We've got rehab hospitals and gait labs asking for a walking exoskeleton for people with spinal cord injury or stroke. It should drive the hip, knee and ankle on both legs. The wearer keeps their own balance on crutches, indoors on level floors, in their own shoes. I expect about 20 sets a year. A set should cost us no more than €20,000 in parts and labour. It'll be built by a small precision machine shop with a sewing bench. There's no money for moulds or dies, and two people do all the assembly.

One set has to fit anyone from 1.50 to 1.95 m tall and up to 100 kg, and the waist needs at least 80 mm of width adjustment. The joint centres must line up with the wearer's. Each driven joint is to be rated at 35 N m and reach 100 degrees a second. People must be able to sit down in it, so 90 degrees of bend at hip and knee, plus 15 degrees of hip extension and 15 each way at the ankle. The legs also have to follow the sideways weight shift, about 8 degrees each way at the hip. With the legs straight down it must pass between parallel bars set 700 mm apart, at any waist setting.

The whole thing should weigh 12 kg with its battery. It has to run from 22.2 V, because the hospitals already have chargers for those packs, and one charge should last an hour's session. The wearer needs a stop that either hand can find. If the power dies while someone is standing, the knees mustn't drop them: under 35 N m, 90 degrees of bend should take at least two seconds.

**Design reasoning**

**What the joints must carry**

The wearer's weight should not pass through the machine. They stand on footplates, so 1,000 N goes straight through the sole to the floor. The drives then only assist: 35 N m is that weight acting 35 mm off the joint axis. That is enough for guided steps, not for lifting someone from a chair.

Structure is sized at a higher figure, 64 N m, the repeated peak torque of the gear I choose below. The controller limits the motor current to it.

**A drive that fits between the bars**

I set the waist range at 370 to 470 mm between the drives' datum planes. At the widest, (700 − 470)/2 = 115 mm is left outside each plane. A slim 100 W motor in line with a planetary gearhead is about 140 mm long and loses. Laid along the thigh it would fit, but needs a bevel stage at every joint.

A flat 60 mm motor on the joint axis with a strain wave gear ends 72 mm out, and its cover at 77 mm. The motor gives 0.22 N m, so 160:1 makes 35 N m before losses and about 25 after them. A 100:1 gear would be faster but leave only 16 N m. At 22.2 V the joint turns at 3,800 × 6/160 × 22.2/24 = 132 degrees a second.

One crossed roller bearing, 50 × 66 × 8 mm, carries each output. It takes tilting in both directions, where two ball bearings would add their spacing to the width. The motor's own bearings carry the wave generator, which saves a bearing pair but loads them with the gear's thrust.

A potentiometer beside the axis, belted 2:1 to the output, knows the joint angle at switch-on. Strain gauges on the output arm measure torque.

**End stops that spare the wearer's joints**

A lug on the bearing's clamp ring runs in a slot in the output arm and meets a nylon pad at each end, 0.5 to 3.5 degrees beyond the controller's limits. The slot is closed toward the leg and at the rim, so no finger gets in front of the lug. The pads are renewed after a full-speed blow. At the knee it can end 3 + 0.5 + 5 = 8.5 degrees past straight; if clinicians find that harmful, the slot must end sooner.

**Bars that set to any length**

Thigh and shank are each about 0.245 of body height, so 1.50 to 1.95 m asks for roughly 370 to 480 mm. Rows of pin holes would leave the joint centres off by half a step. Instead a slotted bar slides in a channel and is clamped by four M5 screws at the thigh and three at the shank, for 110 mm of stepless travel. At the longest setting 90 mm of thigh bar and 47 mm of shank bar still lie in their channels.

The bars are 7075 aluminium, 19.9 × 7 mm. The weakest section is through a pair of 4.5 mm screw holes in the shank bar: 64,000/293 mm³ = 220 MPa, under half of yield, but before notch and fatigue.

Each housing grips its link by the flanks with two jaws, so its two M6 screws only centre and clamp. On the shortest tongue, 31 mm long and held over 3 mm of height, the pressure is 6 × 64,000/(3 × 31²) = 133 MPa.

**Hips that follow the weight shift**

Driving the sideways motion would take two more drives, over 2 kg. The wearer's leg can guide it, so a plain pin hinge above each hip drive gives 10 degrees each way, with rubber buffers from 3 degrees on.

Behind the hinges, flat side bars screw to corner blocks whose spigots slide in a square rear tube. Width changes in 10 mm steps a side, depth by 9 or 18 mm. Opposed hip torques twist the 25 × 25 × 2 mm tube: 64,000/(2 × 23² × 2) = 30 MPa in the plain wall.

**Getting ankle torque under the shoe**

A steel bracket runs down beside the shoe and turns in under the footplate, where the torque twists it. At 36 × 4 mm the shear is 64,000/(0.31 × 36 × 4²) = 358 MPa, about 620 MPa equivalent. 7075 of that thickness would yield, and thicker 7075 cracks in a tight bend. Quenched and tempered 42CrMo4 yields at 900 MPa. Two rows of screws set the ankle 85 to 115 mm above the plate.

**Shapes for a shop without moulds**

The €20,000 aim and 20 sets a year decide much of this. All six drives share one housing, threaded for any joint of either leg, so the shop mills 120 alike. Housings, arms and bars are milled from 7075 plate or flat bar, mostly in two set-ups, which asks for open pockets and cutter-sized corners. Hubs and flanges are turned. Side bars, footplates and brackets are laser-cut.

Covers and boxes are printed in nylon powder, which needs no mould. All six drives get a cover, for without one the motor and board lie bare. Its upper cable opening reaches 32 mm forward of the drive's axis; at 6 mm the right knee's cable, which comes in from the front, would meet the wall. The waist shell is 1.5 mm ABS draped hot over a form, in two halves so that it follows the width. Pads and straps are cut and sewn.

**Power, leads and the stop**

A 22.2 V, 12 Ah pack sits behind the waist. Three motors at rated torque draw 3 × 4.3 = 12.9 A a leg, so each leg has a 20 A fuse and AWG14 leads. Between drives the leads hang in loops outside the bars, with slack for full bend and the longest setting.

The stop button faces forward over the left hip, where either hand should find it. It cuts both legs' motor supply but leaves the logic on, so the boards can short the windings. Brakes in six joints would add mass. If all power goes, relays lay each leg's supply on a 0.47 ohm resistor, and the turning motors brake themselves.

**Order of assembly**

The housing goes on its link first, then output hub, bearing and clamp ring. The sensor belt is endless, so it is looped on before the arm closes the way. Gear and motor follow from outside, then the board. Legs are joined by their bars and pinned to the finished waist, and the covers come last. In service a drive leaves its upper link by two M6 screws.

**Check against the brief**

- Height 1.50 to 1.95 m: nearly met, and for average proportions only: they ask for 368 to 478 mm, and both links give 370 to 480. The travel must grow by the spread in body tables. Joint centres: thigh and shank lengths set without steps, ankle height in 10 mm steps and hip depth in 9 mm steps, leaving up to 5 mm of error that slots must remove. Missed for the side swing, whose hinges lie 76 mm above the hip axes and outside the body. They must move behind the buttocks, onto fore-and-aft lines through the hip centres; the longer arms cost weight.
- 100 kg: the load path is direct; to be tested on the footplates.
- Own shoes: not shown for the smallest. The toe cap strap takes soles from 250 mm; at 1.50 m a foot is about 0.152 × 1,500 = 228 mm, so measure such shoes and, if their soles are shorter than 250 mm, set the toe strap further back.
- Waist adjustment 80 mm: met, 100 mm.
- 35 N m: met in bursts, up to 64 N m; missed as a continuous rating, which is about 25 N m in open air. It needs motors that give at least 0.22 × 35/25 = 0.31 N m under their closed covers, and a stronger gear: the catalogue rates this one at 28 N m.
- 100 degrees a second: met at 25 N m, 132; to be tested at 35 N m.
- Bend: met. Hip 100 and 20 degrees, knee 100, ankle 20 each way. Sitting is to be tested: the battery box stands 137 mm behind the waist shell, so the wearer sits forward on a chair with a back.
- Side swing 8 degrees: met, 10. Beyond 3 degrees the buffers resist; that force is to be tested.
- Width 700 mm: met. 470 + 2 × 77 = 624 mm over the covers at the widest; the lead loops stand slightly further out.
- 12 kg: missed. I estimate 13.7 kg and 0.25 kg of wires. Motors, gears, bearings and battery alone make 5.6 kg. Stronger drives, their added bearings and the hinge arms come on top; will the buyer take the new total?
- 22.2 V: met, 6 cells × 3.7 V. The hospitals must still say whether their chargers fit the 5.5 × 2.1 mm socket.
- One hour: to be tested. It allows 12 A on average; all six motors at rated torque would empty the pack in 28 minutes.
- Stop for either hand: placed for both; to be tested on crutches.
- Slow sinking: to be tested; I estimate 35 degrees a second, or 2.6 s for 90 degrees, with the knee alone loaded. Missed if the hip sinks under 35 N m too: its 4.3 A through the shared 0.47 ohm add 2 V, or 12 degrees a second, and 90/47 = 1.9 s. Each motor needs its own resistor.
- €20,000: not costed, nor are the hours of the two who assemble. The common housing, printed covers and mould-free shell serve it.

Weak spots that can't stay: the gear's thrust exceeds the motor bearings' catalogue rating, so they are wearing parts, and a failure could drop a standing wearer. The wave generator needs its own bearings, at some cost in width. The covers are open toward the leg, where the sensor belt has no guard; it needs one that keeps fingers out, and at the hips it must pass the fork, which swings to within 2 mm of the belt.

**What comes next**

The model that follows has none of these changes yet.

1. Choose motors and gears, then draw the bearings and guard; they hold up release, for someone could be hurt.
2. Lay out hinges, longer bar travel, setting slots, toe straps and a damping resistor for each motor, also before release, then cost the set and redo the sums for fatigue in bars and foot brackets, weight, speed, width, end stops, fuses, sinking and running time.
3. Put the new weight to the buyer; release waits for the answer.

design.py (build123d, millimetres) builds the pieces and their assembly, and ends with product, the parts list, where each made piece names the folder of its shop programs. Its other words: bodies: what moves as one, the first standing still; order: each copy with the way it comes from, and how far; show: about six seconds of the product at work; carries: the load of its use; yearly: how many are made in a year; spec: the ratings, loads, sizes and flows of such a product; balances: it walks, flies, swims or balances. Part 1 of 3:

FILE: design.py
"""Powered lower limb exoskeleton: driven hip, knee and ankle on each side, telescopic bars, cuffs, soles and a waist unit."""
import functools
import math
from collections import defaultdict, namedtuple
from contextlib import contextmanager
from itertools import accumulate

from build123d import *


def sin(angle):
    return math.sin(math.radians(angle))


def cos(angle):
    return math.cos(math.radians(angle))


def polar(radius, angle):
    return radius * cos(angle), radius * sin(angle)


def bolt_circle(radius, count, first=0):
    return [polar(radius, first + 360 * k / count) for k in range(count)]


def grid(xs, ys):
    return [(x, y) for x in xs for y in ys]


def level(spots, z):
    return [(x, y, z) for x, y in spots]


UP, DOWN = (0, 0, 1), (0, 0, -1)
STANDING = (Align.CENTER, Align.CENTER, Align.MIN)

# ---- Threads and holes ----
PITCH = {3: 0.5, 4: 0.7, 5: 0.8, 6: 1.0}
CLEARANCE = {3: 3.4, 4: 4.5, 5: 5.5, 6: 6.6}
SUNK_HEAD = 2.24  # ISO 10642 head, in diameters
LEAD_IN = 0.4
DRILL_POINT, CHISEL = 0.3, 0.6  # a point of 118 degrees, in diameters, and its edge
PRESS = 0.02
RIVET_HOLE, RIVET_EDGE = 3.2, 12
FLAT_HEADS = {4: (9, 0.9), 5: (14, 1.2)}  # across and high: all screws that face the wearer have these, under unbroken foam
# kind: plain, ream (size is the diameter), clear, sunk, tap (size is the screw's). A blind reamed hole keeps the drill's point.
Holes = namedtuple("Holes", "kind size spots into depth blind", defaults=[False])
# A band of sheet, foam or webbing, seen on its edge. Steps are lengths or (angle, inner radius); the material lies to the left.
Strip = namedtuple("Strip", "start heading steps thick width")

# ---- Pose and settings ----
HALF_WIDTH = 215  # from the wearer's middle to the datum plane of the drives
WAIST_LEAN, WAIST_ROLL = 7, 4
RIGHT_THIGH_LEAN, RIGHT_SHANK_LEAN = 13, 19  # from upright, top forward
LEFT_ANKLE_X = 20
SHORTEST_LINK, TELESCOPE = 370, 110
THIGH_LENGTH, SHANK_LENGTH = 370, 405
ANKLE_HEIGHT = 105  # over the footplate; the rows of holes give 85, 95, 105 and 115
RANGES = {"hip": (-20, 100), "knee": (-100, 3), "ankle": (-20, 20)}  # from straight; positive swings the lower link forward
SIDE_PLAY = 10  # each way
STOP_MARGINS = {"hip": (2, 2), "knee": (3.5, 0.5), "ankle": (1, 1)}  # the lug meets its pads this far beyond the controller's limits

# ---- Drive: x forward, y up the upper link, z along the axis and away from the leg ----
RATIO = 160
ARM_BACK, ARM_FACE, BAR_FACE, HOUSING_ARM_FACE = -10, -4, 3, 10
HOUSING_R, HOUSING_WAIST_R, HOUSING_TOP, SCALLOP_FLOOR = 41, 37, 34, 12
HOUSING_ARM_W, HOUSING_ARM_END = 30, 88
# Two jaws under the housing's arm hold the upper link by its flanks, with 130 MPa at most at the peak torque; the screws centre and clamp it
JAW_FOOT, JAW_PLAY, JAW_ROOM = 0, 0.08, 0.2
PILOT_PLAY = 0.01  # at each of the four pilots between circular spline and wave generator, cut to suit: 0.02 off centre at most
BEARING_BORE, BEARING_D, BEARING_W = 50, 66, 8  # RA5008 crossed roller ring
BEARING_TOP = BAR_FACE + BEARING_W
WEB_BORE, WEB_RELIEF_D, WEB_RELIEF = 56, 60.5, 0.6  # what bears on the outer ring ends at 60.5
SHOULDER_D = 53  # bears on the inner ring and runs in the seal
CLAMP_RING_T, CLAMP_RING_BORE, SEAL_SEAT_D, SEAL_SEAT_W = 3, 53.5, 55.5, 2
CLAMP_LAND_D, CLAMP_RELIEF = 65.6, 0.3
NIP = 0.15  # left open beside each clamped bearing ring, which may be 0.12 narrow
GEAR_D, GEAR_FOOT, SPLINE_SEAT, GEAR_TOP = 70, 13, 21, 27  # CSD-20 component set
FLEX_BORE, FLEX_BOSS_D, FLEX_BOSS_TOP, DISC_T = 16, 32, 16, 1  # CSD-20 boss
WAVE_BORE, WAVE_FOOT, WAVE_TOP = 20, 21.5, 26.7  # CSD-20 wave generator
HUB_FOOT, ARM_SPIGOT_TOP, ARM_POCKET_D, ARM_POCKET_FLOOR = 5 + NIP, 5, 48, -1
INPUT_FOOT, INPUT_TOP, INPUT_NOSE_D, INPUT_FLANGE_D, SET_SCREW_Z = 16.5, 29.7, 15, 35, 19
# The hub is bonded to the motor's shaft with retaining compound: 270 mm2 at 5 MPa hold 5 N m and 1300 N, against 0.56 N m and 64 N at the peak torque.
INPUT_BORE = 8.02
FLANGE_FOOT, FLANGE_TOP, GROOVE_FOOT, GROOVE_W, GROOVE_D = 30.3, 36.5, 31.3, 2, 67.6
MOTOR_D, MOTOR_END, MOTOR_PILOT_D, SHAFT_D, MOTOR_LEAD_ANGLE = 60, 72, 24, 8, 62  # EC 60 flat
LUG_ANGLES = {"hip": 130, "knee": 40, "ankle": 40}  # where the bearing clamp ring's stop lug stands on the right leg
LUG_RADII, LUG_HALF, LUG_FOOT = (32.5, 39.4), 6.5, -8.3
LUG_ROOT_HALF, LUG_ROOT_FOOT, LUG_ROOT_R = 12, -3.6, 1
STOP_SLOT_RADII, STOP_SLOT_FLOOR, STOP_CORNER = (30.6, 39.8), -8.7, 2.6  # closed toward the leg and at the rim, so that no finger gets before the lug
# A nylon pad at each end of the slot yields from 64 N m on. It takes the rotor's 7.3 J at full speed in 5 degrees, under 100 N m, and is renewed after such a blow.
STOP_PAD_RADII, STOP_PAD_ANGLE, STOP_PAD_T = (31.4, 39.6), 17, 4.6
DOWEL_AT = polar(19.5, 90)
BAR_SCREWS = [(0, 60), (0, 80)]
BRACKET_SCREWS = [(4, 48), (8, 70)]  # clear of the edges at the arm's root
CLAMP_SCREW_R, CLAMP_SCREW_ANGLES = 37, (-140, -60, -20, 20, 60, 140)  # from the lug
CLAMP_SCREWS = [polar(CLAMP_SCREW_R, 90 + angle) for angle in CLAMP_SCREW_ANGLES]
CLAMP_THREADS = [polar(CLAMP_SCREW_R, angle) for angle in sorted({(lug + a) % 360 for right in LUG_ANGLES.values() for lug in (right, 180 - right) for a in CLAMP_SCREW_ANGLES})]  # for any joint of either leg
SPLINE_SCREWS = bolt_circle(31, 12, 15)  # CSD-20
FLEX_SCREWS = bolt_circle(12, 9, 30)  # CSD-20
WAVE_SCREWS = bolt_circle(13, 4, 45)  # CSD-20
ARM_SCREWS = bolt_circle(19.5, 6)
MOTOR_SCREWS = bolt_circle(21, 3, 90)
FLANGE_SCREWS = bolt_circle(38, 4, -90)
COVER_SCREW_Z, COVER_SCREW_ANGLES, COVER_SEAT = 7, (-50, -32, 130, 230), 5.6

# ---- Angle sensor and joint board ----
BELT_PITCH, BELT_W, BELT_T, BELT_FOOT = 2, 3, 0.8, -3.6  # 2GT belt
RING_TEETH, POT_TEETH = 96, 48
POT_DISTANCE, POT_ANGLE = 71.4, 54  # suits a belt of 290 mm
POT_AT = polar(POT_DISTANCE, POT_ANGLE)
BRACKET_T = 2
BRACKET_TOP = HOUSING_ARM_FACE + BRACKET_T
LEAD_ANGLE = 46
LEAD_HOLE = polar(48.5, LEAD_ANGLE)
BOARD_L, BOARD_W, BOARD_T, BOARD_AT, BOARD_SLANT = 60, 36, 1.6, (32, 49), -45
BOARD_HOLES = grid((-26, 26), (-14, 14))
BOARD_SOCKETS = {"J1": (24.6, 0), "J2": (-24.6, 0), "J3": (0, 1.5), "J4": (7.6, 13.8), "J5": (-4.6, 13.8), "J6": (17.2, 13.8), "J7": (-17.2, 13.8)}
XT60_HOLE, XT60_PITCH = 4.5, 7.2
SPACER_L = 55
BOARD_Z = BRACKET_TOP + SPACER_L
SPACERS = [tuple((Pos(BOARD_AT) * Rot(0, 0, BOARD_SLANT) * Pos(hole)).position)[:2] for hole in BOARD_HOLES[1:]]
# P-clips: from the screw to the cable, height of the cable, bore, thickness under the screw, width, screw.
CLIPS = {"Cable clip": (9.5, 4.2, 5.2, 2, 8, "Button screw M3x10"), "Lead clip": (6, 2.9, 3.7, 1.6, 6, "Button screw M3x6")}
GAUGE_Y, LEAD_CLIP_AT = -47, (-6, -29)
GAUGE_CAP_SIZE, GAUGE_CAP_WALL, GAUGE_CAP_Y = (27.5, 17, 5), 1, -45

# ---- Drive cover, open toward the leg, where the sensor belt has no guard: corners of its rim as (x, y, radius) ----
COVER_RIM = [(-15, 90, 14), (-15, 39, 3), (-49, 39, 28), (-49, -24, 45), (14, -76, 26), (99, 90, 41)]
COVER_FOOT, COVER_FACE, COVER_STEP, COVER_WALL, COVER_TAPER, COVER_EDGE_R = -3, 77, 42, 1.2, 3, 8

# ---- Telescopic bars: distances from the axis of the drive that carries the piece ----
BAR_W, BAR_PLAY, CHANNEL_W, RIB_TOP = 20, 0.1, 28, 2
BAR_START, TONGUE_W, TONGUE_RUN_OUT = 54, BAR_W - BAR_PLAY, 5.5
THIGH_CLAMPS = [198, 216, 234, 252]
THIGH_RIBS, THIGH_ARM_END, THIGH_BAR_END = 80, 280, 290
KNEE_SCREWS = grid((-5, 5), (-84, -98, -112))
KNEE_RIBS, KNEE_ARM_END, SHANK_BAR_END = 76, 125, 284
SHANK_CLAMPS = [204, 220, 236]
SHANK_BLOCK_END, SHANK_CHANNEL_END = 85, 243
SHANK_RIBS = HOUSING_ARM_END + TONGUE_RUN_OUT  # a notch across the channel parts its ribs from its tongue
SHANK_WINDOW, THIGH_WINDOW, WINDOW_W = (128, 194), (-138, -90), 11
ANKLE_COLUMNS, ANKLE_ROWS = (-11, 11), (-56, -66, -76)
ANKLE_ARM_W, ANKLE_RIBS, ANKLE_ARM_END = 44, 52, 80.5
ANKLE_FLOOR, ANKLE_STEP = -4.5, 31.5  # at its shortest setting the foot bracket passes under the clamp ring

# ---- Cuffs: distance from the drive, inner radius of the band, height of the pad, angle and radius of the wing ----
CUFF_PLACES = {"upper thigh": 160, "lower thigh": 258, "upper shank": 104, "lower shank": 104}
CUFF_SIZES = {"large": (69, 64, 38, 69), "medium": (57, 58, 50, 31), "small": (49, 52, 38, 49)}
CUFF_W, CUFF_FLAT, CUFF_SCREW, LINER_T, PAD_T = 40, 28, 14, 5, 5
BAND_T = 3  # 70 MPa in the large band at the rated torque, 180 at the peak
BLOCK_W, BLOCK_FLOOR, BLOCK_H, BLOCK_GROOVE = 36, 2, 6, CHANNEL_W + 0.2
WING_L, BAND_WRAP = 14, 80
STRAP_W, WEBBING_T, LAP_GAP = 25, 1.5, 0.1
SEAM_WRAP, TAIL_WRAP = 35, 55  # how far the sewn end and the hook-and-loop tail lie on the strap's rear arc
FACING_T, PAD_SEAM, KEEPER_W, KEEPER_T = 0.6, 3, 10, 1
BUCKLE_T, BUCKLE_SCREW = 1, 8  # from the band's end
BUCKLE_WASHER = (4.3, 12, 1)  # with it the screw ends flush in the band's thread
BUCKLE_SLOT, BUCKLE_FOLD, BUCKLE_END = 12, 13.7, 18  # from its screw

# ---- Foot: x forward from the ankle, y toward the other foot, z from the floor ----
FOOT_INSET = 64  # from the datum plane of the drives to the middle of the sole
TREAD_T, MIDSOLE_T, FOOTPLATE_T, INSOLE_T, SOCK_T = 1.5, 6, 5, 5, 0.5
PLATE_FOOT = TREAD_T + MIDSOLE_T
SOLE_TOP = PLATE_FOOT + FOOTPLATE_T
HEEL, TOE, HEEL_HALF = -82, 226, 47.5
SOLE_RIM = [(HEEL, -HEEL_HALF, 44), (40, -HEEL_HALF, 300), (140, -60, 200), (TOE, -50, 50)]
FOOT_BRACKET_W, FOOT_BRACKET_H = 36, 53
FOOT_BRACKET_T, FOOT_BRACKET_R = 4, 10  # twisted to 250 MPa in its bend at the rated torque and 640 at the peak; it yields at 900
SPUR_END, SPUR_OUTER, SPUR_INNER = 60, -35, -20  # its spur leads the torque into the footplate under the arch
FOOT_BRACKET_ROWS = [19, 29, 39, 49]
FOOT_SCREWS = [(0, -40), *grid((-10, 38, 52), [(SPUR_OUTER + SPUR_INNER) / 2])]
ARCHES = {"instep": (98, 59, 86, 42), "toe": (162, 61, 65, 20)}  # place, half width, height, radius
LOOP_LOW, LOOP_HIGH, LOOP_WIRE = 25, 36, 3
STRAP_CLAMP_SIZE, STRAP_CLAMP_RIVETS = (22, 10, 1.5), grid((-6, 6), (0,))
HEEL_TAB_X, HEEL_RIVET_Y, TOE_RIVET_X = 35, 40, 217
HEEL_STRAP_HALF, HEEL_STRAP_R, HEEL_STRAP_BACK, HEEL_STRAP_LOW, HEEL_STRAP_HIGH, HEEL_TAB_W = 48, 40, -68, 21, 49, 22
HEEL_SWITCH_X, TOE_SWITCH_X, SWITCH_TAIL, FOOT_LEAD_X = -56, 170, 16, -28

# ---- Waist: x forward from the hip axes, y to the left, z up from the hip axes ----
HINGE_UP, HINGE_IN = 76, -17  # side play axis in the hip drive's frame
HINGE_Y = HALF_WIDTH + HINGE_IN
FORK_T, FORK_H, FORK_FRONT, FORK_STEP, FORK_BACK, FORK_WINDOW_H = 16, 46, 28, -31, -71, 26  # its rails are 10 x 10.7 under the buffers: 50 MPa at the peak torque
KNUCKLE_W, KNUCKLE_END, HINGE_PIN_D, HINGE_PIN_L, BUSH_D, BUSH_FLANGE = 36, 94, 8, 55, 10, 1
BUFFER_W, BUFFER_H, BUFFER_T, BUFFER_Y = 12, 7, 6, 16.5  # rubber buffers take up the side play beyond 3 degrees
BUFFER_SEAT_W, BUFFER_SEAT, BUFFER_SEAT_R = 15, 2.7, 1.5
WAIST_BAR_H, SIDE_BAR_T, SIDE_BAR_FOOT, SIDE_BAR_BACK = 40, 4, 3.5, -187
BAR_ROWS = [-13.5, -4.5, 4.5, 13.5]
FORK_COLUMNS, GRID_COLUMNS = [-64, -37], [-153, -144, -135]
# Side bar and fork are set forward along stay and corner; each corner is set along the rear tube with its half of the shell: 370 to 470 mm between the legs.
DEPTH_SETTINGS, WIDTH_SETTINGS = (0, 9, 18), range(-30, 21, 10)
REAR_BAR_X, TUBE_W, TUBE_WALL, TUBE_HALF, TUBE_BOLTS = -189, 25, 2, 159, (141, 151)  # opposed peak torques of the hips twist it with 30 MPa
CORNER_T, CORNER_H, CORNER_END, CORNER_ROOT = 6, 36, -112, 6.2
SPIGOT_W, SPIGOT_L, SPIGOT_BORE = TUBE_W - 2 * TUBE_WALL - 0.2, 87, 17
STAY_X, STAY_W, STAY_FOOT_W, STAY_T, STAY_TOP = -41.5, 36, 55, 5, 92  # bonded to the shell, it spreads the peak torque to 0.7 MPa
STAY_SCREWS = grid((STAY_X - 12.5, STAY_X + 12.5), (28, 65, 86))
SHELL_Y = HINGE_Y - FORK_T / 2 - STAY_T
SHELL_BACK, SHELL_FRONT, SHELL_REAR_R, SHELL_FRONT_R, SHELL_OPEN = -149, 80, 93, 100, 13
SHELL_T = 1.5  # each front wing opens 70 mm for the wearer with under 20 N, and 0.9% of strain along the stay
SHELL_GAP, BACK_SPACER_Y, TOP_SPACER_Z = 31, 60, 205  # each half of the shell ends short of the spine
WAIST_PAD_T, LINING_T, BINDING_W, BINDING_T = 0.5, 4, 8, 0.6
SHELL_HOLES = {"belt": RIVET_HOLE, "stay": CLEARANCE[4], "box": CLEARANCE[4], "back": CLEARANCE[5]}
HEAD_ROOM = {"belt": 6, "stay": 10, "box": 10, "back": 15}  # holes in the pad's outer cloth; the lining runs unbroken over the heads
# Edges round the waist, as (share of the way from the spine to the front end, height, corner radius).
SHELL_LOW, SHELL_HIGH = [(0.82, 52, 30), (1, 135, 30)], [(1, 212, 18), (0.2, 224, 300)]
PAD_LOW = [(0.66, 42, 30), (0.83, 104, 30), (1, 84, 0)]
PAD_HIGH = [(1, 216, 0), (0.8, 224, 300), (0.15, 268, 300)]
BELT_Z, WAIST_BELT_W, BELT_WRAP, BELT_RIVET_ANGLE, BELT_CLAMPS = 166, 50, 34, 28, (-12, 12)
BELT_RIVETS = [clamp + rivet for clamp in BELT_CLAMPS for rivet, _ in STRAP_CLAMP_RIVETS]
CONTROL_AT, CONTROL_SIZE, CONTROL_FOOT, BOX_WALL, BOX_LID_T = (-40, 141), (86, 56, 23), 12, 2, 3
CONTROL_FEET = grid([STAY_X - CONTROL_AT[0]], (-14, 14))
MAIN_BOARD_L, MAIN_BOARD_W, MAIN_BOARD_AT, MAIN_BOARD_Z = 56, 44, (5, -3.5), 6
MAIN_BOARD_HOLES = grid((-24.5, 24.5), (-18.5, 18.5))
LEG_SOCKET_X, SUPPLY_PADS, SWITCH_PADS = 0, (-16, 8), (-16, -9)
INLET_AT, SWITCH_AT, SWITCH_CUT_OUT = (8, 14), (-6, 15.5), (13.5, 8.5)  # in the control box's rear and front wall
SWITCH_GUARD, SWITCH_GUARD_WALL = (15.6, 11, 6), 1.5  # room and height of the collar that keeps forearm and crutch off the rocker
STOP_SIZE, STOP_FOOT, STOP_Z, STOP_TIE_X = (76, 48, 26), 8, 14, -23  # the stop faces forward over the left hip, where either hand finds it
PACK_FOOT, PACK_SIZE, PACK_LID_T, PACK_LID_R, PACK_LID_LIP = 100, (240, 120, 96), 1.2, 1.5, 12
PACK_LID_HALF, PACK_LID_SCREWS = PACK_SIZE[0] / 2, grid((-44, 44), [PACK_SIZE[2] - 7.5])
BATTERY_SIZE, BATTERY_ROOM, CUSHION_SIZE = (190, 56, 72), 6, (60, 40, 8)  # foam takes up the pack's tolerance and its swelling
POWER_BOARD_L, POWER_BOARD_W, POWER_BOARD_AT, POWER_BOARD_Z = 176, 48, (0, 32.5), 8
POWER_BOARD_HOLES = grid((-84, 0, 84), (-20, 20))
POWER_SOCKETS = {"J1": (0, 0), "J2": (-61, -10), "J3": (61, -10), "J4": (-61, 3.5), "J5": (61, 3.5), "J6": (-76, -3), "J7": (76, -3)}
GROMMET_AT = (8, 30)
CHARGE_AT, TRUNK_AT = (28, 78), (109, 72)  # the charging socket in the left wall and the leg cables in the bottom


# ---- Features that many pieces share ----
def drill(*tables):
    """Cuts tables of holes into the piece that is being built."""
    for holes in tables:
        size = holes.size
        d = {"tap": size - PITCH.get(size, 0), "clear": CLEARANCE.get(size), "sunk": CLEARANCE.get(size)}.get(holes.kind, size)
        depth = drilled_depth(holes)
        with Locations(*[Plane(spot, z_dir=holes.into) for spot in holes.spots]):
            if holes.kind in ("tap", "ream"):
                Cylinder(size / 2, holes.depth, align=STANDING, mode=Mode.SUBTRACT)
                d = min(d, size - 0.2)
            if holes.blind or holes.kind not in ("tap", "ream"):
                Cylinder(d / 2, depth, align=STANDING, mode=Mode.SUBTRACT)
            if holes.blind and holes.kind == "ream":
                with Locations((0, 0, depth)):
                    Cone(d / 2, CHISEL / 2, DRILL_POINT * (d - CHISEL), align=STANDING, mode=Mode.SUBTRACT)
            if holes.kind == "sunk":
                Cone(SUNK_HEAD * size / 2, d / 2, (SUNK_HEAD * size - d) / 2, align=STANDING, mode=Mode.SUBTRACT)


def drilled_depth(holes):
    """A blind hole is drilled deeper than it is tapped or reamed."""
    return holes.depth + holes.blind * {"tap": 1.6 * PITCH.get(holes.size, 0), "ream": 0.6}.get(holes.kind, 0)


def rounded(corners):
    """A closed outline through corners (x, y, radius)."""
    with BuildSketch() as outline:
        area = sum(a[0] * b[1] - b[0] * a[1] for a, b in zip(corners, corners[1:] + corners[:1]))
        Polygon(*[corner[:2] for corner in corners][::1 if area > 0 else -1], align=None)
        for x, y, radius in corners:
            if radius:
                fillet(outline.vertices().sort_by_distance((x, y, 0))[0], radius)
    return outline.sketch


def slab(outline, low, high, mode=Mode.ADD):
    """Extrudes an outline between two levels in the piece that is being built."""
    extrude(Pos(0, 0, low) * outline, amount=high - low, dir=UP, mode=mode)


def bore(d, low, high, at=(0, 0), mode=Mode.SUBTRACT):
    with Locations((*at, low)):
        Cylinder(d / 2, high - low, align=STANDING, mode=mode)


def boss(d, low, high, at=(0, 0)):
    bore(d, low, high, at, Mode.ADD)


def block(xs, ys, zs, mode=Mode.ADD):
    with Locations((xs[0], ys[0], zs[0])):
        Box(xs[1] - xs[0], ys[1] - ys[0], zs[1] - zs[0], align=Align.MIN, mode=mode)


def lead_in(part, *rims):
    """Chamfers the round edges (diameter, level) on the axis."""
    circles = part.edges().filter_by(GeomType.CIRCLE)
    chamfer([e for e in circles for d, z in rims if abs(e.radius - d / 2) < 0.01 and (e.arc_center - Vector(0, 0, z)).length < 0.01], LEAD_IN)


def turned(profile, *tables):
    """A round piece from its half section (diameter, level), with its holes."""
    with BuildPart() as part:
        with BuildSketch(Plane.XZ):
            Polygon(*[(d / 2, z) for d, z in profile], align=None)
        revolve(axis=Axis.Z)
        drill(*tables)
    return part.part


def ring(inner, outer, low, high, *tables):
    return turned([(inner, low), (outer, low), (outer, high), (inner, high)], *tables)


def plate(outline, thick, *tables):
    with BuildPart() as part:
        slab(outline, 0, thick)
        drill(*tables)
    return part.part


def k_factor(strip, radius):
    return 0.38 if radius <= strip.thick else 0.43 if radius <= 3 * strip.thick else 0.5


def stations(strip):
    """Where each step begins in the flat, and where the last one ends."""
    marks = [0]
    for step in strip.steps:
        bent = isinstance(step, tuple)
        marks.append(marks[-1] + (math.radians(abs(step[0])) * (step[1] + k_factor(strip, step[1]) * strip.thick) if bent else step))
    return marks


def on_strip(strip, s, z=0, depth=0):
    """The plane at a place of the flat: x along the strip, z into its thickness."""
    at, marks = Pos(strip.start) * Rot(0, 0, strip.heading), stations(strip)
    at *= Pos(min(s, 0), 0)
    for step, begin, end in zip(strip.steps, marks, marks[1:]):
        share = min(max((s - begin) / (end - begin), 0), 1)
        if isinstance(step, tuple):
            radius = step[1] + strip.thick if step[0] > 0 else -step[1]
            at *= Pos(0, radius) * Rot(0, 0, step[0] * share) * Pos(0, -radius)
        else:
            at *= Pos(step * share, 0)
    return Plane(at * Pos(max(s - marks[-1], 0), depth, z) * Rot(-90, 0, 0))


def strip_section(strip):
    marks = stations(strip)
    spans = list(zip(strip.steps, marks, marks[1:]))
    with BuildSketch() as section:
        with BuildLine():
            for depth in (0, strip.thick):
                for step, begin, end in spans:
                    points = [on_strip(strip, s, 0, depth).origin for s in (begin, (begin + end) / 2, end)]
                    ThreePointArc(*points) if isinstance(step, tuple) else Line(points[0], points[2])
            for s in (0, marks[-1]):
                Line(on_strip(strip, s).origin, on_strip(strip, s, 0, strip.thick).origin)
        make_face()
    return section.sketch


def wrapped(strip, outline):
    """A flat outline laid round a strip, with its edges square to the face."""
    def section(s):
        heights = []
        for edge in outline.edges():
            a, b = sorted((edge @ 0, edge @ 1), key=lambda p: p.X)
            if b.X - a.X > 1e-3 and a.X - 1e-4 <= s <= b.X + 1e-4:
                if edge.geom_type == GeomType.LINE:
                    heights.append(a.Y + (b.Y - a.Y) * (s - a.X) / (b.X - a.X))
                else:
                    centre = edge.arc_center
                    heights.append(centre.Y + math.copysign(math.sqrt(max(edge.radius ** 2 - (s - centre.X) ** 2, 0)), (edge @ 0.5).Y - centre.Y))
        plane = on_strip(strip, s)
        return [plane.from_local_coords((0, -z, depth)) for z, depth in ((min(heights), 0), (max(heights), 0), (max(heights), strip.thick), (min(heights), strip.thick))]

    marks = sorted([*stations(strip), *[v.X for v in outline.vertices()]])
    marks = marks[:1] + [b for a, b in zip(marks, marks[1:]) if b - a > 0.01]
    faces = [Face(Wire.make_polygon(section(s))) for s in (marks[0], marks[-1])]
    for begin, end in zip(marks, marks[1:]):
        sections = [section(begin + (end - begin) * (1 - cos(angle)) / 2) for angle in range(0, 181, 10)]
        run = [0, *accumulate(max((p - q).length for p, q in zip(a, b)) for a, b in zip(sections, sections[1:]))]
        rails = [Edge.make_spline(list(points), parameters=run) for points in zip(*sections)]
        faces += [Face.make_surface_from_curves(a, b) for a, b in zip(rails, rails[1:] + rails[:1])]
    return Solid(Shell(faces))


def bent(strip, holes=(), outline=None):
    """A strip as bent, with holes (along, across, diameter, and a slot's travel), and trimmed square to its face along an outline of the flat."""
    with BuildPart() as part:
        if outline is None:
            extrude(strip_section(strip), amount=strip.width / 2, both=True)
        else:
            add(wrapped(strip, outline))
        for s, z, d, *travel in holes:
            with BuildSketch(on_strip(strip, s, z, strip.thick / 2)):
                SlotCenterToCenter(*travel, d) if travel else Circle(d / 2)
            extrude(amount=strip.thick / 2 + 0.5, both=True, mode=Mode.SUBTRACT)
    return part.part


def turn_back(way, slant, gap=2 * WEBBING_T):
    """The steps of webbing that folds round a bar and comes down onto itself, and the length that the coming down takes."""
    span = (gap - LAP_GAP) / (1 - cos(slant))
    radius = (span - WEBBING_T) / 2
    return [(way * 180, gap / 2), (way * slant, radius), (-way * slant, radius)], span * sin(slant)


# ---- Standard parts ----
def make_screw(standard, d, length):
    """Its origin is the middle of the face that bears on the work; the shank points down."""
    tip = [(0, -length), (0.78 * d, -length), (d, 0.11 * d - length)]
    head = {3: 5.5, 4: 7, 5: 8.5}.get(d)
    with BuildPart() as screw:
        if standard == "ISO4762":
            top, key = d, {3: 2.5, 4: 3, 5: 4}[d]
            add(turned([*tip, (d, 0), (head, 0), (head, 0.9 * d), (0.9 * head, d), (0, d)]))
        elif standard == "ISO10642":
            top, key = 0, {3: 2, 4: 2.5, 5: 3, 6: 4}[d]
            add(turned([*tip, (d, -0.62 * d), (SUNK_HEAD * d, 0), (0, 0)]))
        elif standard == "ISO4026":
            top, key = 0, d / 2
            add(turned([*tip, (d, 0), (0, 0)]))
        elif standard == "WAFER":
            (head, top), key = FLAT_HEADS[d], d / 2
            add(turned([*tip, (d, 0), (head, 0), (head, top / 2), (head - top, top), (0, top)]))
        elif standard == "TAPPING":
            top, key = 0.83 * d, 0.7 * d
            add(turned([(0, -length), (0.2 * d, -length), (d, 0.8 * d - length), (d, 0), (1.9 * d, 0), (1.9 * d, 0.48 * d), (1.25 * d, top), (0, top)]))
        else:
            top, key = 0.55 * d, {3: 2, 4: 2.5, 5: 3}[d]
            with BuildSketch(Plane.XZ):
                with BuildLine():
                    Polyline((0.4 * d, top), (0, top), *[(x / 2, z) for x, z in tip], (d / 2, 0), (0.95 * d, 0), (0.95 * d, 0.08 * d))
                    RadiusArc((0.95 * d, 0.08 * d), (0.4 * d, top), -1.2 * d)
                make_face()
            revolve(axis=Axis.Z)
        with BuildSketch(Plane.XY.offset(top)):
            RegularPolygon(key / 2, 6, major_radius=False)
        extrude(amount=-0.42 * d, mode=Mode.SUBTRACT)
    return screw.part


def make_nut(d, across, height):
    with BuildPart() as nut:
        with BuildSketch():
            RegularPolygon(across / 2, 6, major_radius=False)
            Circle(d / 2, mode=Mode.SUBTRACT)
        extrude(amount=height)
    return nut.part


def make_dowel(d, length):
    return turned([(0, 0), (0.8 * d, 0), (d, 0.1 * d), (d, length - 0.1 * d), (0.8 * d, length), (0, length)])


def make_rivet(d, grip):
    with BuildPart() as rivet:
        with BuildSketch(Plane.XZ):
            with BuildLine():
                Polyline((0.87 * d, 0), (d / 2, 0), (d / 2, -grip), (0.87 * d, -grip))
                RadiusArc((0.87 * d, -grip), (0, -grip - 0.6 * d), d)
                Line((0, -grip - 0.6 * d), (0, 0.6 * d))
                RadiusArc((0, 0.6 * d), (0.87 * d, 0), d)
            make_face()
        revolve(axis=Axis.Z)
    return rivet.part


def make_washer(inner, outer, thick):
    return ring(inner, outer, 0, thick)


def make_insert(d, length):
    return ring(d, d + 1, -length, 0)


def make_o_ring(inner, cord):
    with BuildPart() as seal:
        Torus((inner + cord) / 2, cord / 2)
    return seal.part


def make_clip(kind):
    reach, height, d, tab, width, _ = CLIPS[kind]
    half = width / 2
    with BuildPart() as clip:
        slab(rounded([(-half, -half, half - 0.1), (reach, -half, 0), (reach, half, 0), (-half, half, half - 0.1)]), 0, tab)
        with Locations(Plane((reach, 0, height), z_dir=(0, 1, 0))):
            Cylinder(height - 0.2, width)
            Cylinder(d / 2, width, mode=Mode.SUBTRACT)
        bore(CLEARANCE[3], 0, tab)
    return clip.part


# ---- Drive: bought units ----
def make_motor_stator():
    with BuildPart() as stator:
        add(turned([(SHAFT_D + 0.06, HOUSING_TOP - 2), (MOTOR_PILOT_D - PILOT_PLAY, HOUSING_TOP - 2), (MOTOR_PILOT_D - PILOT_PLAY, HOUSING_TOP), (MOTOR_D, HOUSING_TOP),
                    (MOTOR_D, 44), (65, 44), (65, 45.6), (52, 45.6), (52, MOTOR_END - 6), (16, MOTOR_END - 6), (16, MOTOR_END - 2.1), (SHAFT_D + 0.06, MOTOR_END - 2.1)]))
        drill(Holes("tap", 4, level(MOTOR_SCREWS, HOUSING_TOP), UP, 6))
    return stator.part


def make_motor_rotor():
    with BuildPart() as rotor:
        add(turned([(0, INPUT_FOOT), (SHAFT_D - 1, INPUT_FOOT), (SHAFT_D, INPUT_FOOT + 0.5), (SHAFT_D, INPUT_TOP), (11, INPUT_TOP), (11, HOUSING_TOP - 2.1), (SHAFT_D, HOUSING_TOP - 2.1),
                    (SHAFT_D, MOTOR_END - 2), (53, MOTOR_END - 2), (53, 47), (MOTOR_D, 47), (MOTOR_D, MOTOR_END - 1), (MOTOR_D - 2, MOTOR_END), (3, MOTOR_END), (0, MOTOR_END - 1.5)]))
        block((-4, 4), (SHAFT_D / 2 - 0.5, 5), (INPUT_FOOT, INPUT_TOP - 2), Mode.SUBTRACT)
    return rotor.part


def make_circular_spline():
    return ring(51.6, GEAR_D - PILOT_PLAY, SPLINE_SEAT, GEAR_TOP, Holes("clear", 3, level(SPLINE_SCREWS, GEAR_TOP), DOWN, 6))


def make_flexspline():
    profile = [(FLEX_BORE, GEAR_FOOT), (FLEX_BOSS_D, GEAR_FOOT), (FLEX_BOSS_D, 13.5), (50.2, 13.5), (50.2, SPLINE_SEAT), (51.4, SPLINE_SEAT), (51.4, GEAR_TOP), (49.2, GEAR_TOP),
               (49.2, 14), (FLEX_BOSS_D, 14), (FLEX_BOSS_D, FLEX_BOSS_TOP), (FLEX_BORE, FLEX_BOSS_TOP)]
    return turned(profile, Holes("clear", 4, level(FLEX_SCREWS, FLEX_BOSS_TOP), DOWN, 3))


def make_wave_generator():
    return ring(WAVE_BORE, 49.1, WAVE_FOOT, WAVE_TOP, Holes("tap", 3, level(WAVE_SCREWS, WAVE_TOP), DOWN, 6))


def make_bearing_outer_ring():
    return turned([(BEARING_D, 0), (BEARING_D, BEARING_W), (59.6, BEARING_W), (59.6, 6), (62, 6), (62, 2), (59.6, 2), (59.6, 0)])


def make_bearing_inner_ring():
    return turned([(BEARING_BORE, 0), (57, 0), (57, 2.03), (61.94, 2.03), (61.94, 5.97), (57, 5.97), (57, BEARING_W), (BEARING_BORE, BEARING_W)])


def make_potentiometer():
    with BuildPart() as pot:
        add(turned([(6.06, -7.5), (10, -7.5), (10, 0), (22, 0), (22, 13), (0, 13), (0, 4.1), (12.2, 4.1), (12.2, 1.9), (6.06, 1.9)]))
        for y in (-3, 0, 3):
            boss(1.4, 13, 16, (0, y))
    return pot.part


def make_potentiometer_shaft():
    with BuildPart() as shaft:
        add(turned([(0, -16.5), (5.2, -16.5), (6, -16.1), (6, 2), (12, 2), (12, 4), (0, 4)]))
        block((2, 4), (-4, 4), (-16.5, -8.5), Mode.SUBTRACT)
    return shaft.part


def tip_radius(teeth):
    return teeth * BELT_PITCH / (2 * math.pi) - 0.254  # 2GT pitch line offset


def make_sensor_belt():
    slant = math.degrees(math.acos((tip_radius(RING_TEETH) - tip_radius(POT_TEETH)) / POT_DISTANCE))
    with BuildPart() as belt:
        with BuildSketch():
            for lift, mode in ((BELT_T, Mode.ADD), (0, Mode.SUBTRACT)):
                with BuildLine():
                    large = CenterArc((0, 0), tip_radius(RING_TEETH) + lift, slant, 360 - 2 * slant)
                    small = CenterArc((POT_DISTANCE, 0), tip_radius(POT_TEETH) + lift, -slant, 2 * slant)
                    Line(large @ 1, small @ 0)
                    Line(small @ 1, large @ 0)
                make_face(mode=mode)
        extrude(amount=BELT_W)
    return belt.part


def make_strain_gauge_bridge():
    with BuildPart() as gauge:
        Box(24, 10, 0.2, align=STANDING)
        with Locations(*level(grid((-9.5, -6, 6, 9.5), (0,)), 0.2)):
            Box(2.5, 7, 0.1, align=STANDING)
    return gauge.part


# ---- Drive: made pieces ----
HOUSING_HOLES = [Holes("sunk", 6, level(BAR_SCREWS, HOUSING_ARM_FACE), DOWN, 7),
                 Holes("tap", 3, level(SPLINE_SCREWS, SPLINE_SEAT), DOWN, 7, True),
                 Holes("tap", 3, level(FLANGE_SCREWS, HOUSING_TOP), DOWN, 7, True)]
HOUSING_BACK_HOLES = [Holes("tap", 3, level(CLAMP_THREADS, BAR_FACE), UP, 6.5, True)]
HOUSING_ARM_HOLES = Holes("tap", 3, level([(x * hand, y) for x, y in BRACKET_SCREWS for hand in (1, -1)], BAR_FACE), UP, 7)
HOUSING_SIDE_HOLES = [Holes("tap", 3, [(*polar(HOUSING_R, a), COVER_SCREW_Z)], (*polar(-1, a), 0), 5.4, True)
                      for a in sorted({side % 360 for angle in COVER_SCREW_ANGLES for side in (angle, 180 - angle)})]  # for either cover


def paddle(radius, width, end, corner, root):
    """A disc with an arm along y."""
    with BuildSketch() as outline:
        Circle(radius)
        add(rounded([(-width / 2, 0, 0), (width / 2, 0, 0), (width / 2, end, corner), (-width / 2, end, corner)]))
        fillet([v for v in outline.vertices() if abs(abs(v.X) - width / 2) < 0.01 and abs(v.Y) < radius], root)
    return outline.sketch


def housing_outline():
    return paddle(HOUSING_R, HOUSING_ARM_W, HOUSING_ARM_END, 4, 5)


def housing_scallops():
    with BuildSketch() as scallops:
        for angle in range(15, 360, 90):
            SlotArc(Edge.make_circle(HOUSING_WAIST_R + 5.5, start_angle=angle, end_angle=angle + 60), 11)
    return scallops.sketch


def housing_jaws():
    with BuildSketch() as jaws:
        add(housing_outline())
        Rectangle(2 * BAR_START, 2 * BAR_START, mode=Mode.SUBTRACT)
        Rectangle(TONGUE_W + JAW_PLAY, 2 * HOUSING_ARM_END, mode=Mode.SUBTRACT)
    return jaws.sketch


def jaw_rooms(start, end):
    """Beside a link's tongue; they run out with the cutter's radius."""
    half, reach = TONGUE_W / 2, end + TONGUE_RUN_OUT
    with BuildSketch() as rooms:
        add(rounded([(half, start, 0), (3 * half, start, 0), (3 * half, reach, 0), (half, reach, TONGUE_RUN_OUT)]))
        mirror(about=Plane.YZ)
    return rooms.sketch


def tongue(ys, face):
    """Cuts the room for the housing's jaws into the link that is being built."""
    slab(jaw_rooms(*ys), face - BAR_FACE + JAW_FOOT - JAW_ROOM, face, Mode.SUBTRACT)


def make_joint_housing():
    with BuildPart() as housing:
        slab(housing_outline(), BAR_FACE, HOUSING_ARM_FACE)
        slab(housing_jaws(), JAW_FOOT, BAR_FACE)
        boss(2 * HOUSING_R, BAR_FACE, HOUSING_TOP)
        slab(housing_scallops(), SCALLOP_FLOOR, HOUSING_TOP, Mode.SUBTRACT)
        add(turned([(0, BAR_FACE), (BEARING_D + 2 * LEAD_IN, BAR_FACE), (BEARING_D, BAR_FACE + LEAD_IN), (BEARING_D, BEARING_TOP),  # 66 H7 for the bearing
                    (WEB_RELIEF_D, BEARING_TOP), (WEB_RELIEF_D, BEARING_TOP + WEB_RELIEF), (WEB_BORE, BEARING_TOP + WEB_RELIEF), (WEB_BORE, SPLINE_SEAT),
                    (GEAR_D, SPLINE_SEAT), (GEAR_D, HOUSING_TOP - LEAD_IN), (GEAR_D + 2 * LEAD_IN, HOUSING_TOP), (0, HOUSING_TOP)]), mode=Mode.SUBTRACT)  # 70 H6 for the circular spline
        drill(*HOUSING_HOLES, *HOUSING_BACK_HOLES, *HOUSING_SIDE_HOLES, HOUSING_ARM_HOLES)
    return housing.part


CLAMP_RING_HOLES = Holes("sunk", 3, level(CLAMP_SCREWS, 0), UP, CLAMP_RING_T)


def stop_sector(first, last, radii, corners=()):
    """A part of a ring between two angles, rounded at the corners (radius, angle)."""
    with BuildSketch() as sector:
        with BuildLine():
            arcs = [CenterArc((0, 0), radius, first, last - first) for radius in radii]
            for end in (0, 1):
                Line(arcs[0] @ end, arcs[1] @ end)
        make_face()
        for corner in corners:
            fillet(sector.vertices().sort_by_distance(polar(*corner))[0], STOP_CORNER)
    return sector.sketch


def stop_lug():
    return stop_sector(90 - LUG_HALF, 90 + LUG_HALF, LUG_RADII)


def lug_root():
    ends = (90 - LUG_ROOT_HALF, 90 + LUG_ROOT_HALF)
    return stop_sector(*ends, LUG_RADII, grid(LUG_RADII, ends))


def make_stop_pad():
    """Its round end lies in the end of the slot; turned over, it serves the other end."""
    return plate(stop_sector(0, STOP_PAD_ANGLE, STOP_PAD_RADII, grid(STOP_PAD_RADII, (0,))), STOP_PAD_T)


def make_bearing_clamp_ring():
    """It is turned on the housing to suit the joint and the leg."""
    top, seat = CLAMP_RING_T, CLAMP_RING_T - SEAL_SEAT_W
    with BuildPart() as clamp:
        add(turned([(CLAMP_RING_BORE, 0), (2 * HOUSING_R, 0), (2 * HOUSING_R, top - NIP), (CLAMP_LAND_D, top - NIP), (CLAMP_LAND_D, top), (WEB_RELIEF_D, top),
                    (WEB_RELIEF_D, top - CLAMP_RELIEF), (SEAL_SEAT_D, top - CLAMP_RELIEF), (SEAL_SEAT_D, seat), (CLAMP_RING_BORE, seat)]))
        slab(lug_root(), LUG_ROOT_FOOT, 0)
        fillet(clamp.edges(Select.LAST).group_by(Axis.Z)[-1], LUG_ROOT_R)
        slab(stop_lug(), LUG_FOOT, LUG_ROOT_FOOT)
        drill(CLAMP_RING_HOLES)
    return clamp.part


OUTPUT_HUB_BORE, OUTPUT_SHOULDER_TOP, OUTPUT_PILOT_D, OUTPUT_PILOT_TOP = 11, 12.5, FLEX_BORE - 0.02, 15.5
OUTPUT_HUB_HOLES = [Holes("tap", 4, level(FLEX_SCREWS + ARM_SCREWS, HUB_FOOT), UP, GEAR_FOOT - HUB_FOOT), Holes("ream", 4.02, [(*DOWEL_AT, HUB_FOOT)], UP, GEAR_FOOT - HUB_FOOT)]
OUTPUT_HUB_GEAR_SIDE = [(OUTPUT_PILOT_D - 2 * LEAD_IN, OUTPUT_PILOT_TOP), (OUTPUT_PILOT_D, OUTPUT_PILOT_TOP - LEAD_IN), (OUTPUT_PILOT_D, GEAR_FOOT), (FLEX_BOSS_D - 1, GEAR_FOOT),
                        (FLEX_BOSS_D, OUTPUT_SHOULDER_TOP), (SHOULDER_D, OUTPUT_SHOULDER_TOP)]
OUTPUT_HUB_ARM_SIDE = [(BEARING_BORE - 2 * LEAD_IN, HUB_FOOT), (BEARING_BORE, HUB_FOOT + LEAD_IN), (BEARING_BORE, BEARING_TOP), (SHOULDER_D, BEARING_TOP)]  # 50 h5 for the bearing


def make_output_hub():
    return turned([(OUTPUT_HUB_BORE, HUB_FOOT), *OUTPUT_HUB_ARM_SIDE, *OUTPUT_HUB_GEAR_SIDE[::-1], (OUTPUT_HUB_BORE, OUTPUT_PILOT_TOP)], *OUTPUT_HUB_HOLES)


def make_flexspline_clamp_disc():
    return ring(FLEX_BORE + 0.5, FLEX_BOSS_D, 0, DISC_T, Holes("clear", 4, level(FLEX_SCREWS, 0), UP, DISC_T))


INPUT_HUB_HOLES = [Holes("sunk", 3, level(WAVE_SCREWS, INPUT_TOP), DOWN, 3), Holes("tap", 3, [(0, INPUT_NOSE_D / 2, SET_SCREW_Z)], (0, -1, 0), 4)]
INPUT_HUB_SIDE = [(INPUT_NOSE_D - 2 * LEAD_IN, INPUT_FOOT), (INPUT_NOSE_D, INPUT_FOOT + LEAD_IN), (INPUT_NOSE_D, 22), (WAVE_BORE - PILOT_PLAY - 2 * LEAD_IN, 22), (WAVE_BORE - PILOT_PLAY, 22 + LEAD_IN),
                  (WAVE_BORE - PILOT_PLAY, WAVE_TOP), (INPUT_FLANGE_D, WAVE_TOP), (INPUT_FLANGE_D, INPUT_TOP)]


def make_input_hub():
    return turned([(INPUT_BORE, INPUT_FOOT), *INPUT_HUB_SIDE, (INPUT_BORE + 2 * LEAD_IN, INPUT_TOP), (INPUT_BORE, INPUT_TOP - LEAD_IN)], *INPUT_HUB_HOLES)


FLANGE_RECESS_D, FLANGE_FLOOR = 62, 31.3
MOTOR_FLANGE_HOLES = [Holes("sunk", 4, level(MOTOR_SCREWS, FLANGE_FLOOR), UP, 3), Holes("clear", 3, level(FLANGE_SCREWS, HOUSING_TOP), UP, 2.5)]
FLANGE_PILOT_D, FLANGE_POCKET_D = GEAR_D - PILOT_PLAY, MOTOR_D + 1


def make_motor_flange():
    return turned([(MOTOR_PILOT_D, FLANGE_FLOOR), (FLANGE_RECESS_D, FLANGE_FLOOR), (FLANGE_RECESS_D, FLANGE_FOOT), (FLANGE_PILOT_D - 2 * LEAD_IN, FLANGE_FOOT), (FLANGE_PILOT_D, FLANGE_FOOT + LEAD_IN),
                   (FLANGE_PILOT_D, GROOVE_FOOT), (GROOVE_D, GROOVE_FOOT), (GROOVE_D, GROOVE_FOOT + GROOVE_W), (FLANGE_PILOT_D, GROOVE_FOOT + GROOVE_W),
                   (FLANGE_PILOT_D, HOUSING_TOP), (2 * HOUSING_R, HOUSING_TOP), (2 * HOUSING_R, FLANGE_TOP), (FLANGE_POCKET_D, FLANGE_TOP), (FLANGE_POCKET_D, HOUSING_TOP),
                   (MOTOR_PILOT_D + 2 * LEAD_IN, HOUSING_TOP), (MOTOR_PILOT_D, HOUSING_TOP - LEAD_IN)], *MOTOR_FLANGE_HOLES)


def stop_slot_ends(joint):
    (low, high), (under, over), room = RANGES[joint], STOP_MARGINS[joint], LUG_HALF + STOP_PAD_ANGLE
    return LUG_ANGLES[joint] - high - over - room, LUG_ANGLES[joint] - low + under + room


def stop_slots(joint):
    """The room for the stop lug and its pads. At hip and knee one slot serves either leg; the ankle's arm has one for each."""
    first, last = stop_slot_ends(joint)
    with BuildSketch() as slots:
        for ends in sorted({(first, last), (180 - last, 180 - first)}):
            add(stop_sector(*ends, STOP_SLOT_RADII, grid(STOP_SLOT_RADII, ends)))
    return slots.sketch


def cuff_screws(*places):
    return [(0, place + way * CUFF_SCREW) for place in places for way in (-1, 1)]


# Output arms: width, width of the channel, where the ribs begin, where the arm ends, and the holes through its floor.
OUTPUT_ARMS = {
    "hip": (CHANNEL_W, BAR_W, THIGH_RIBS, THIGH_ARM_END, [Holes("tap", 5, [(0, -y, ARM_BACK) for y in THIGH_CLAMPS], UP, 6),
            Holes("tap", 4, level(cuff_screws(-CUFF_PLACES["upper thigh"], -CUFF_PLACES["lower thigh"]), ARM_BACK), UP, 6)]),
    "knee": (CHANNEL_W, BAR_W, KNEE_RIBS, KNEE_ARM_END, [Holes("tap", 4, level(KNEE_SCREWS + cuff_screws(-CUFF_PLACES["upper shank"]), ARM_BACK), UP, 6)]),
    "ankle": (ANKLE_ARM_W, FOOT_BRACKET_W + 0.2, ANKLE_RIBS, ANKLE_ARM_END, [Holes("tap", 4, level(grid(ANKLE_COLUMNS, ANKLE_ROWS), ARM_BACK), UP, 6)])}
ARM_HUB_HOLES = [Holes("clear", 4, level(ARM_SCREWS, ARM_POCKET_FLOOR), UP, 6), Holes("ream", 4 - PRESS, [(*DOWEL_AT, ARM_POCKET_FLOOR)], UP, 6),
                 Holes("tap", 3, [(*LEAD_CLIP_AT, ARM_BACK)], UP, 6)]
ARM_SPIGOT_D, ARM_RECESS_D, ARM_RECESS_FLOOR = BEARING_BORE - 0.03, 30, 1


def arm_outline(joint):
    width, _, _, end, _ = OUTPUT_ARMS[joint]
    return paddle(HOUSING_R, width, -end, 2, 6)


def window(low, high):
    with BuildSketch() as slot:
        with Locations((0, (low + high) / 2)):
            SlotOverall(high - low, WINDOW_W, rotation=90)
    return slot.sketch


def make_output_arm(joint):
    width, channel, ribs, end, holes = OUTPUT_ARMS[joint]
    with BuildPart() as arm:
        slab(arm_outline(joint), ARM_BACK, RIB_TOP)
        slab(stop_slots(joint), STOP_SLOT_FLOOR, RIB_TOP, Mode.SUBTRACT)
        block((-50, 50), (-ribs, 50), (ARM_FACE, RIB_TOP), Mode.SUBTRACT)
        block((-channel / 2, channel / 2), (-end, -ribs), (ARM_FACE, RIB_TOP), Mode.SUBTRACT)
        if joint == "hip":
            slab(window(*THIGH_WINDOW), ARM_BACK, ARM_FACE, Mode.SUBTRACT)
        if joint == "ankle":
            block((-50, 50), (-ribs, -ANKLE_STEP), (ANKLE_FLOOR, ARM_FACE), Mode.SUBTRACT)
            block((-channel / 2, channel / 2), (-end, -ribs), (ANKLE_FLOOR, ARM_FACE), Mode.SUBTRACT)
        boss(SHOULDER_D, ARM_FACE, BAR_FACE)
        boss(ARM_SPIGOT_D, BAR_FACE, ARM_SPIGOT_TOP)
        lead_in(arm, (ARM_SPIGOT_D, ARM_SPIGOT_TOP), (SHOULDER_D, BAR_FACE))
        bore(ARM_POCKET_D, ARM_BACK, ARM_POCKET_FLOOR)
        bore(ARM_RECESS_D, ARM_RECESS_FLOOR, ARM_SPIGOT_TOP)
        drill(*ARM_HUB_HOLES, *holes)
    return arm.part


def make_gauge_cap():
    length, width, height = GAUGE_CAP_SIZE
    with BuildPart() as cap:
        with BuildSketch():
            RectangleRounded(length, width, 2)
        extrude(amount=height)
        fillet(cap.edges().group_by(Axis.Z)[-1], GAUGE_CAP_WALL)
        with BuildSketch():
            RectangleRounded(length - 2 * GAUGE_CAP_WALL, width - 2 * GAUGE_CAP_WALL, 1)
            Rectangle(8, width, align=(Align.CENTER, Align.MIN))  # the way of the leads
        extrude(amount=height - GAUGE_CAP_WALL, mode=Mode.SUBTRACT)
    return cap.part


def toothed(teeth):
    with BuildSketch() as wheel:
        Circle(tip_radius(teeth))
        with PolarLocations(tip_radius(teeth) - 0.18, teeth):
            Circle(0.58, mode=Mode.SUBTRACT)  # 2GT groove
    return wheel.sketch


def make_output_pulley():
    with BuildPart() as pulley:
        slab(toothed(RING_TEETH), ARM_FACE, -0.5)
        bore(SHOULDER_D + 0.1, ARM_FACE, 0)
    return pulley.part

def make_sensor_pulley():
    with BuildPart() as pulley:
        slab(toothed(POT_TEETH), BELT_FOOT - 0.2, BELT_FOOT + BELT_W + 0.2)
        boss(33, BELT_FOOT - 1.2, BELT_FOOT - 0.2)
        boss(33, BELT_FOOT + BELT_W + 0.2, BELT_FOOT + BELT_W + 1.2)
        boss(13, 0, 3.5)
        with BuildSketch(Plane.XY.offset(-5)):
            Circle(3.05)
            with Locations((4.05, 0)):
                Rectangle(4, 8, mode=Mode.SUBTRACT)
        extrude(amount=9, mode=Mode.SUBTRACT)
    return pulley.part


def make_sensor_bracket():
    with BuildPart() as bracket:
        with BuildSketch():
            add(rounded([(-1, 43, 2), (22, 37, 15), (34.5, 24, 15), (39.5, 13.5, 3), (68, 38, 6), (56, 72, 12), (24, 85, 6), (2, 78, 0), (2, 58, 0), (-1, 58, 0)]))
            with Locations(*BRACKET_SCREWS):
                SlotCenterToCenter(2, CLEARANCE[3], rotation=POT_ANGLE, mode=Mode.SUBTRACT)  # the slots set the belt's tension
            with Locations(*BAR_SCREWS):
                Circle(7.2, mode=Mode.SUBTRACT)  # the drive comes off its bar with the bracket in place
            with Locations(Pos(LEAD_HOLE) * Rot(0, 0, LEAD_ANGLE)):
                Rectangle(12, 4, align=(Align.MAX, Align.CENTER), mode=Mode.SUBTRACT)  # lets the gauge lead out when the belt is changed
        extrude(amount=BRACKET_T)
        drill(Holes("plain", 10.2, [(*POT_AT, 0)], UP, BRACKET_T), Holes("clear", 3, level(SPACERS, 0), UP, BRACKET_T), Holes("plain", 6, [(*LEAD_HOLE, 0)], UP, BRACKET_T))
    return bracket.part


def make_grommet(inner, hole, outer, wall, lip):
    return turned([(inner, -lip), (outer - lip, -lip), (outer, 0), (hole, 0), (hole, wall), (hole + lip, wall), (hole, wall + lip), (inner, wall + lip)])


def make_board(length, width, *tables):
    with BuildPart() as board:
        with BuildSketch():
            RectangleRounded(length, width, 3)
        extrude(amount=BOARD_T)
        drill(*[Holes("plain", d, level(spots, 0), UP, BOARD_T) for d, spots in tables])
    return board.part


def xt60_holes(*sockets):
    return XT60_HOLE, [(x, y + way * XT60_PITCH / 2) for x, y in sockets for way in (-1, 1)]


def make_joint_board():
    return make_board(BOARD_L, BOARD_W, (3.2, BOARD_HOLES), xt60_holes(BOARD_SOCKETS["J1"], BOARD_SOCKETS["J2"]))


def cover_body(inset):
    """The cover's outside, or with an inset the room within."""
    def rim(z):
        shrink = inset + (z - COVER_FOOT) * sin(COVER_TAPER) / cos(COVER_TAPER)
        wire = rounded(COVER_RIM).face().outer_wire()
        return Pos(0, 0, z) * Face(wire.offset_2d(-shrink) if shrink else wire)

    with BuildPart() as body:
        extrude(rim(COVER_FOOT), amount=COVER_FACE - inset - COVER_FOOT, dir=UP, taper=COVER_TAPER)
        fillet(body.edges().group_by(Axis.Z)[-1], COVER_EDGE_R - inset)
        with BuildSketch(Plane.YZ):  # the step over the gear housing, in the notch
            add(rounded([(0, COVER_FOOT, 0), (44 - inset, COVER_FOOT, 0), (44 - inset, COVER_STEP - inset, 3.5 - inset), (0, COVER_STEP - inset, 0)]))
        revolve(axis=Axis.Z, revolution_arc=70)
    return body.part


def cover_screws():
    """Where each cover screw meets the housing, and the way out."""
    return [Plane((*polar(HOUSING_R, angle), COVER_SCREW_Z), z_dir=(*polar(1, angle), 0)) for angle in COVER_SCREW_ANGLES]


@functools.cache
def make_drive_cover():
    outside = cover_body(0)
    with BuildPart() as posts:
        for seat in cover_screws():
            with Locations(Plane(seat.origin + Vector(0, 0, 1), x_dir=UP, z_dir=seat.z_dir)):
                Box(11, 11, 20, align=STANDING)
    with BuildPart() as cover:
        add(outside)
        add(cover_body(COVER_WALL) - posts.part, mode=Mode.SUBTRACT)
        slab(rounded([(-60, -80, 0), (80, -80, 0), (80, 34, 0), (19, 34, 0), (19, 95, 0), (-60, 95, 0)]), COVER_FOOT, BAR_FACE + 0.4, Mode.SUBTRACT)  # the links pass under the rim
        block((-20, HOUSING_ARM_W / 2 + 0.3), (34, 95), (0, HOUSING_ARM_FACE + 0.5), Mode.SUBTRACT)
        with BuildSketch(Plane.XZ.offset(-95)):  # the cable from above, which reaches the right knee from the front
            with Locations((6, 6)):
                RectangleRounded(52, 32, 4)
        extrude(amount=33, mode=Mode.SUBTRACT)
        with BuildSketch(Plane.XZ.offset(50)):  # the cable to the next drive
            with Locations((0, 20)):
                SlotOverall(56, 14, rotation=90)
        extrude(amount=20, mode=Mode.SUBTRACT)
        for seat in cover_screws():
            drill(Holes("clear", 3, [seat.origin], seat.z_dir, COVER_SEAT), Holes("plain", 6.2, [seat.offset(COVER_SEAT).origin], seat.z_dir, 20))
    return cover.part


def make_left_drive_cover():
    with BuildPart() as cover:
        add(make_drive_cover())
        mirror(about=Plane.YZ, mode=Mode.REPLACE)
    return cover.part


# ---- Telescopic bars ----
def slotted_bar_outline(start, end, clamps):
    """The slot ends meet the outer clamp screws at the shortest and the longest setting."""
    way, half = math.copysign(1, end), TONGUE_W / 2
    near, far = SHORTEST_LINK - clamps[-1] - 2.5, SHORTEST_LINK + TELESCOPE - clamps[0] + 2.5
    with BuildSketch() as outline:
        add(rounded([(-half, start, 1), (half, start, 1), (half, end, 4), (-half, end, 4)]))
        with Locations((0, way * (near + far) / 2)):
            SlotOverall(far - near, CLEARANCE[5], rotation=90, mode=Mode.SUBTRACT)
    return outline.sketch


BAR_T = BAR_FACE - ARM_FACE
THIGH_BAR_HOLES = [Holes("tap", 6, level(BAR_SCREWS, 0), UP, BAR_T)]
SHANK_BAR_HOLES = [Holes("clear", 4, level(KNEE_SCREWS, 0), UP, BAR_T)]
SHANK_CHANNEL_HOLES = [Holes("tap", 6, level(BAR_SCREWS, ARM_BACK), UP, 13), Holes("tap", 5, [(0, y, ARM_BACK) for y in SHANK_CLAMPS], UP, 6),
                       Holes("tap", 4, level(cuff_screws(CUFF_PLACES["lower shank"]), ARM_BACK), UP, 6)]


def make_thigh_bar():
    return plate(slotted_bar_outline(BAR_START, THIGH_BAR_END, THIGH_CLAMPS), BAR_T, *THIGH_BAR_HOLES)


def make_shank_bar():
    return plate(slotted_bar_outline(-KNEE_RIBS, -SHANK_BAR_END, SHANK_CLAMPS), BAR_T, *SHANK_BAR_HOLES)


def make_shank_channel():
    half = CHANNEL_W / 2
    with BuildPart() as channel:
        slab(rounded([(-half, BAR_START, 4), (half, BAR_START, 4), (half, SHANK_CHANNEL_END, 2), (-half, SHANK_CHANNEL_END, 2)]), ARM_BACK, BAR_FACE)
        slab(rounded([(-BAR_W / 2, SHANK_BLOCK_END, 4.5), (BAR_W / 2, SHANK_BLOCK_END, 4.5), (BAR_W / 2, SHANK_CHANNEL_END, 0), (-BAR_W / 2, SHANK_CHANNEL_END, 0)]), ARM_FACE, BAR_FACE, Mode.SUBTRACT)
        slab(window(*SHANK_WINDOW), ARM_BACK, ARM_FACE, Mode.SUBTRACT)
        tongue((BAR_START, HOUSING_ARM_END), BAR_FACE)
        block((-half, half), (SHANK_BLOCK_END, SHANK_RIBS), (JAW_FOOT - JAW_ROOM, BAR_FACE), Mode.SUBTRACT)
        drill(*SHANK_CHANNEL_HOLES)
    return channel.part


# ---- Cuffs: x forward, y toward the leg, z along it ----
CUFF_BLOCK_HOLES = [Holes("clear", 4, level(cuff_screws(0), 0), UP, BLOCK_FLOOR)]


def cuff_block_outline():
    with BuildSketch() as outline:
        RectangleRounded(BLOCK_W, CUFF_W, 2)
        RectangleRounded(20, 16, 5, mode=Mode.SUBTRACT)
    return outline.sketch


def make_cuff_block():
    with BuildPart() as saddle:
        slab(cuff_block_outline(), 0, BLOCK_H)
        block((-BLOCK_GROOVE / 2, BLOCK_GROOVE / 2), (-CUFF_W, CUFF_W), (BLOCK_FLOOR, BLOCK_H), Mode.SUBTRACT)
        drill(*CUFF_BLOCK_HOLES)
    return saddle.part
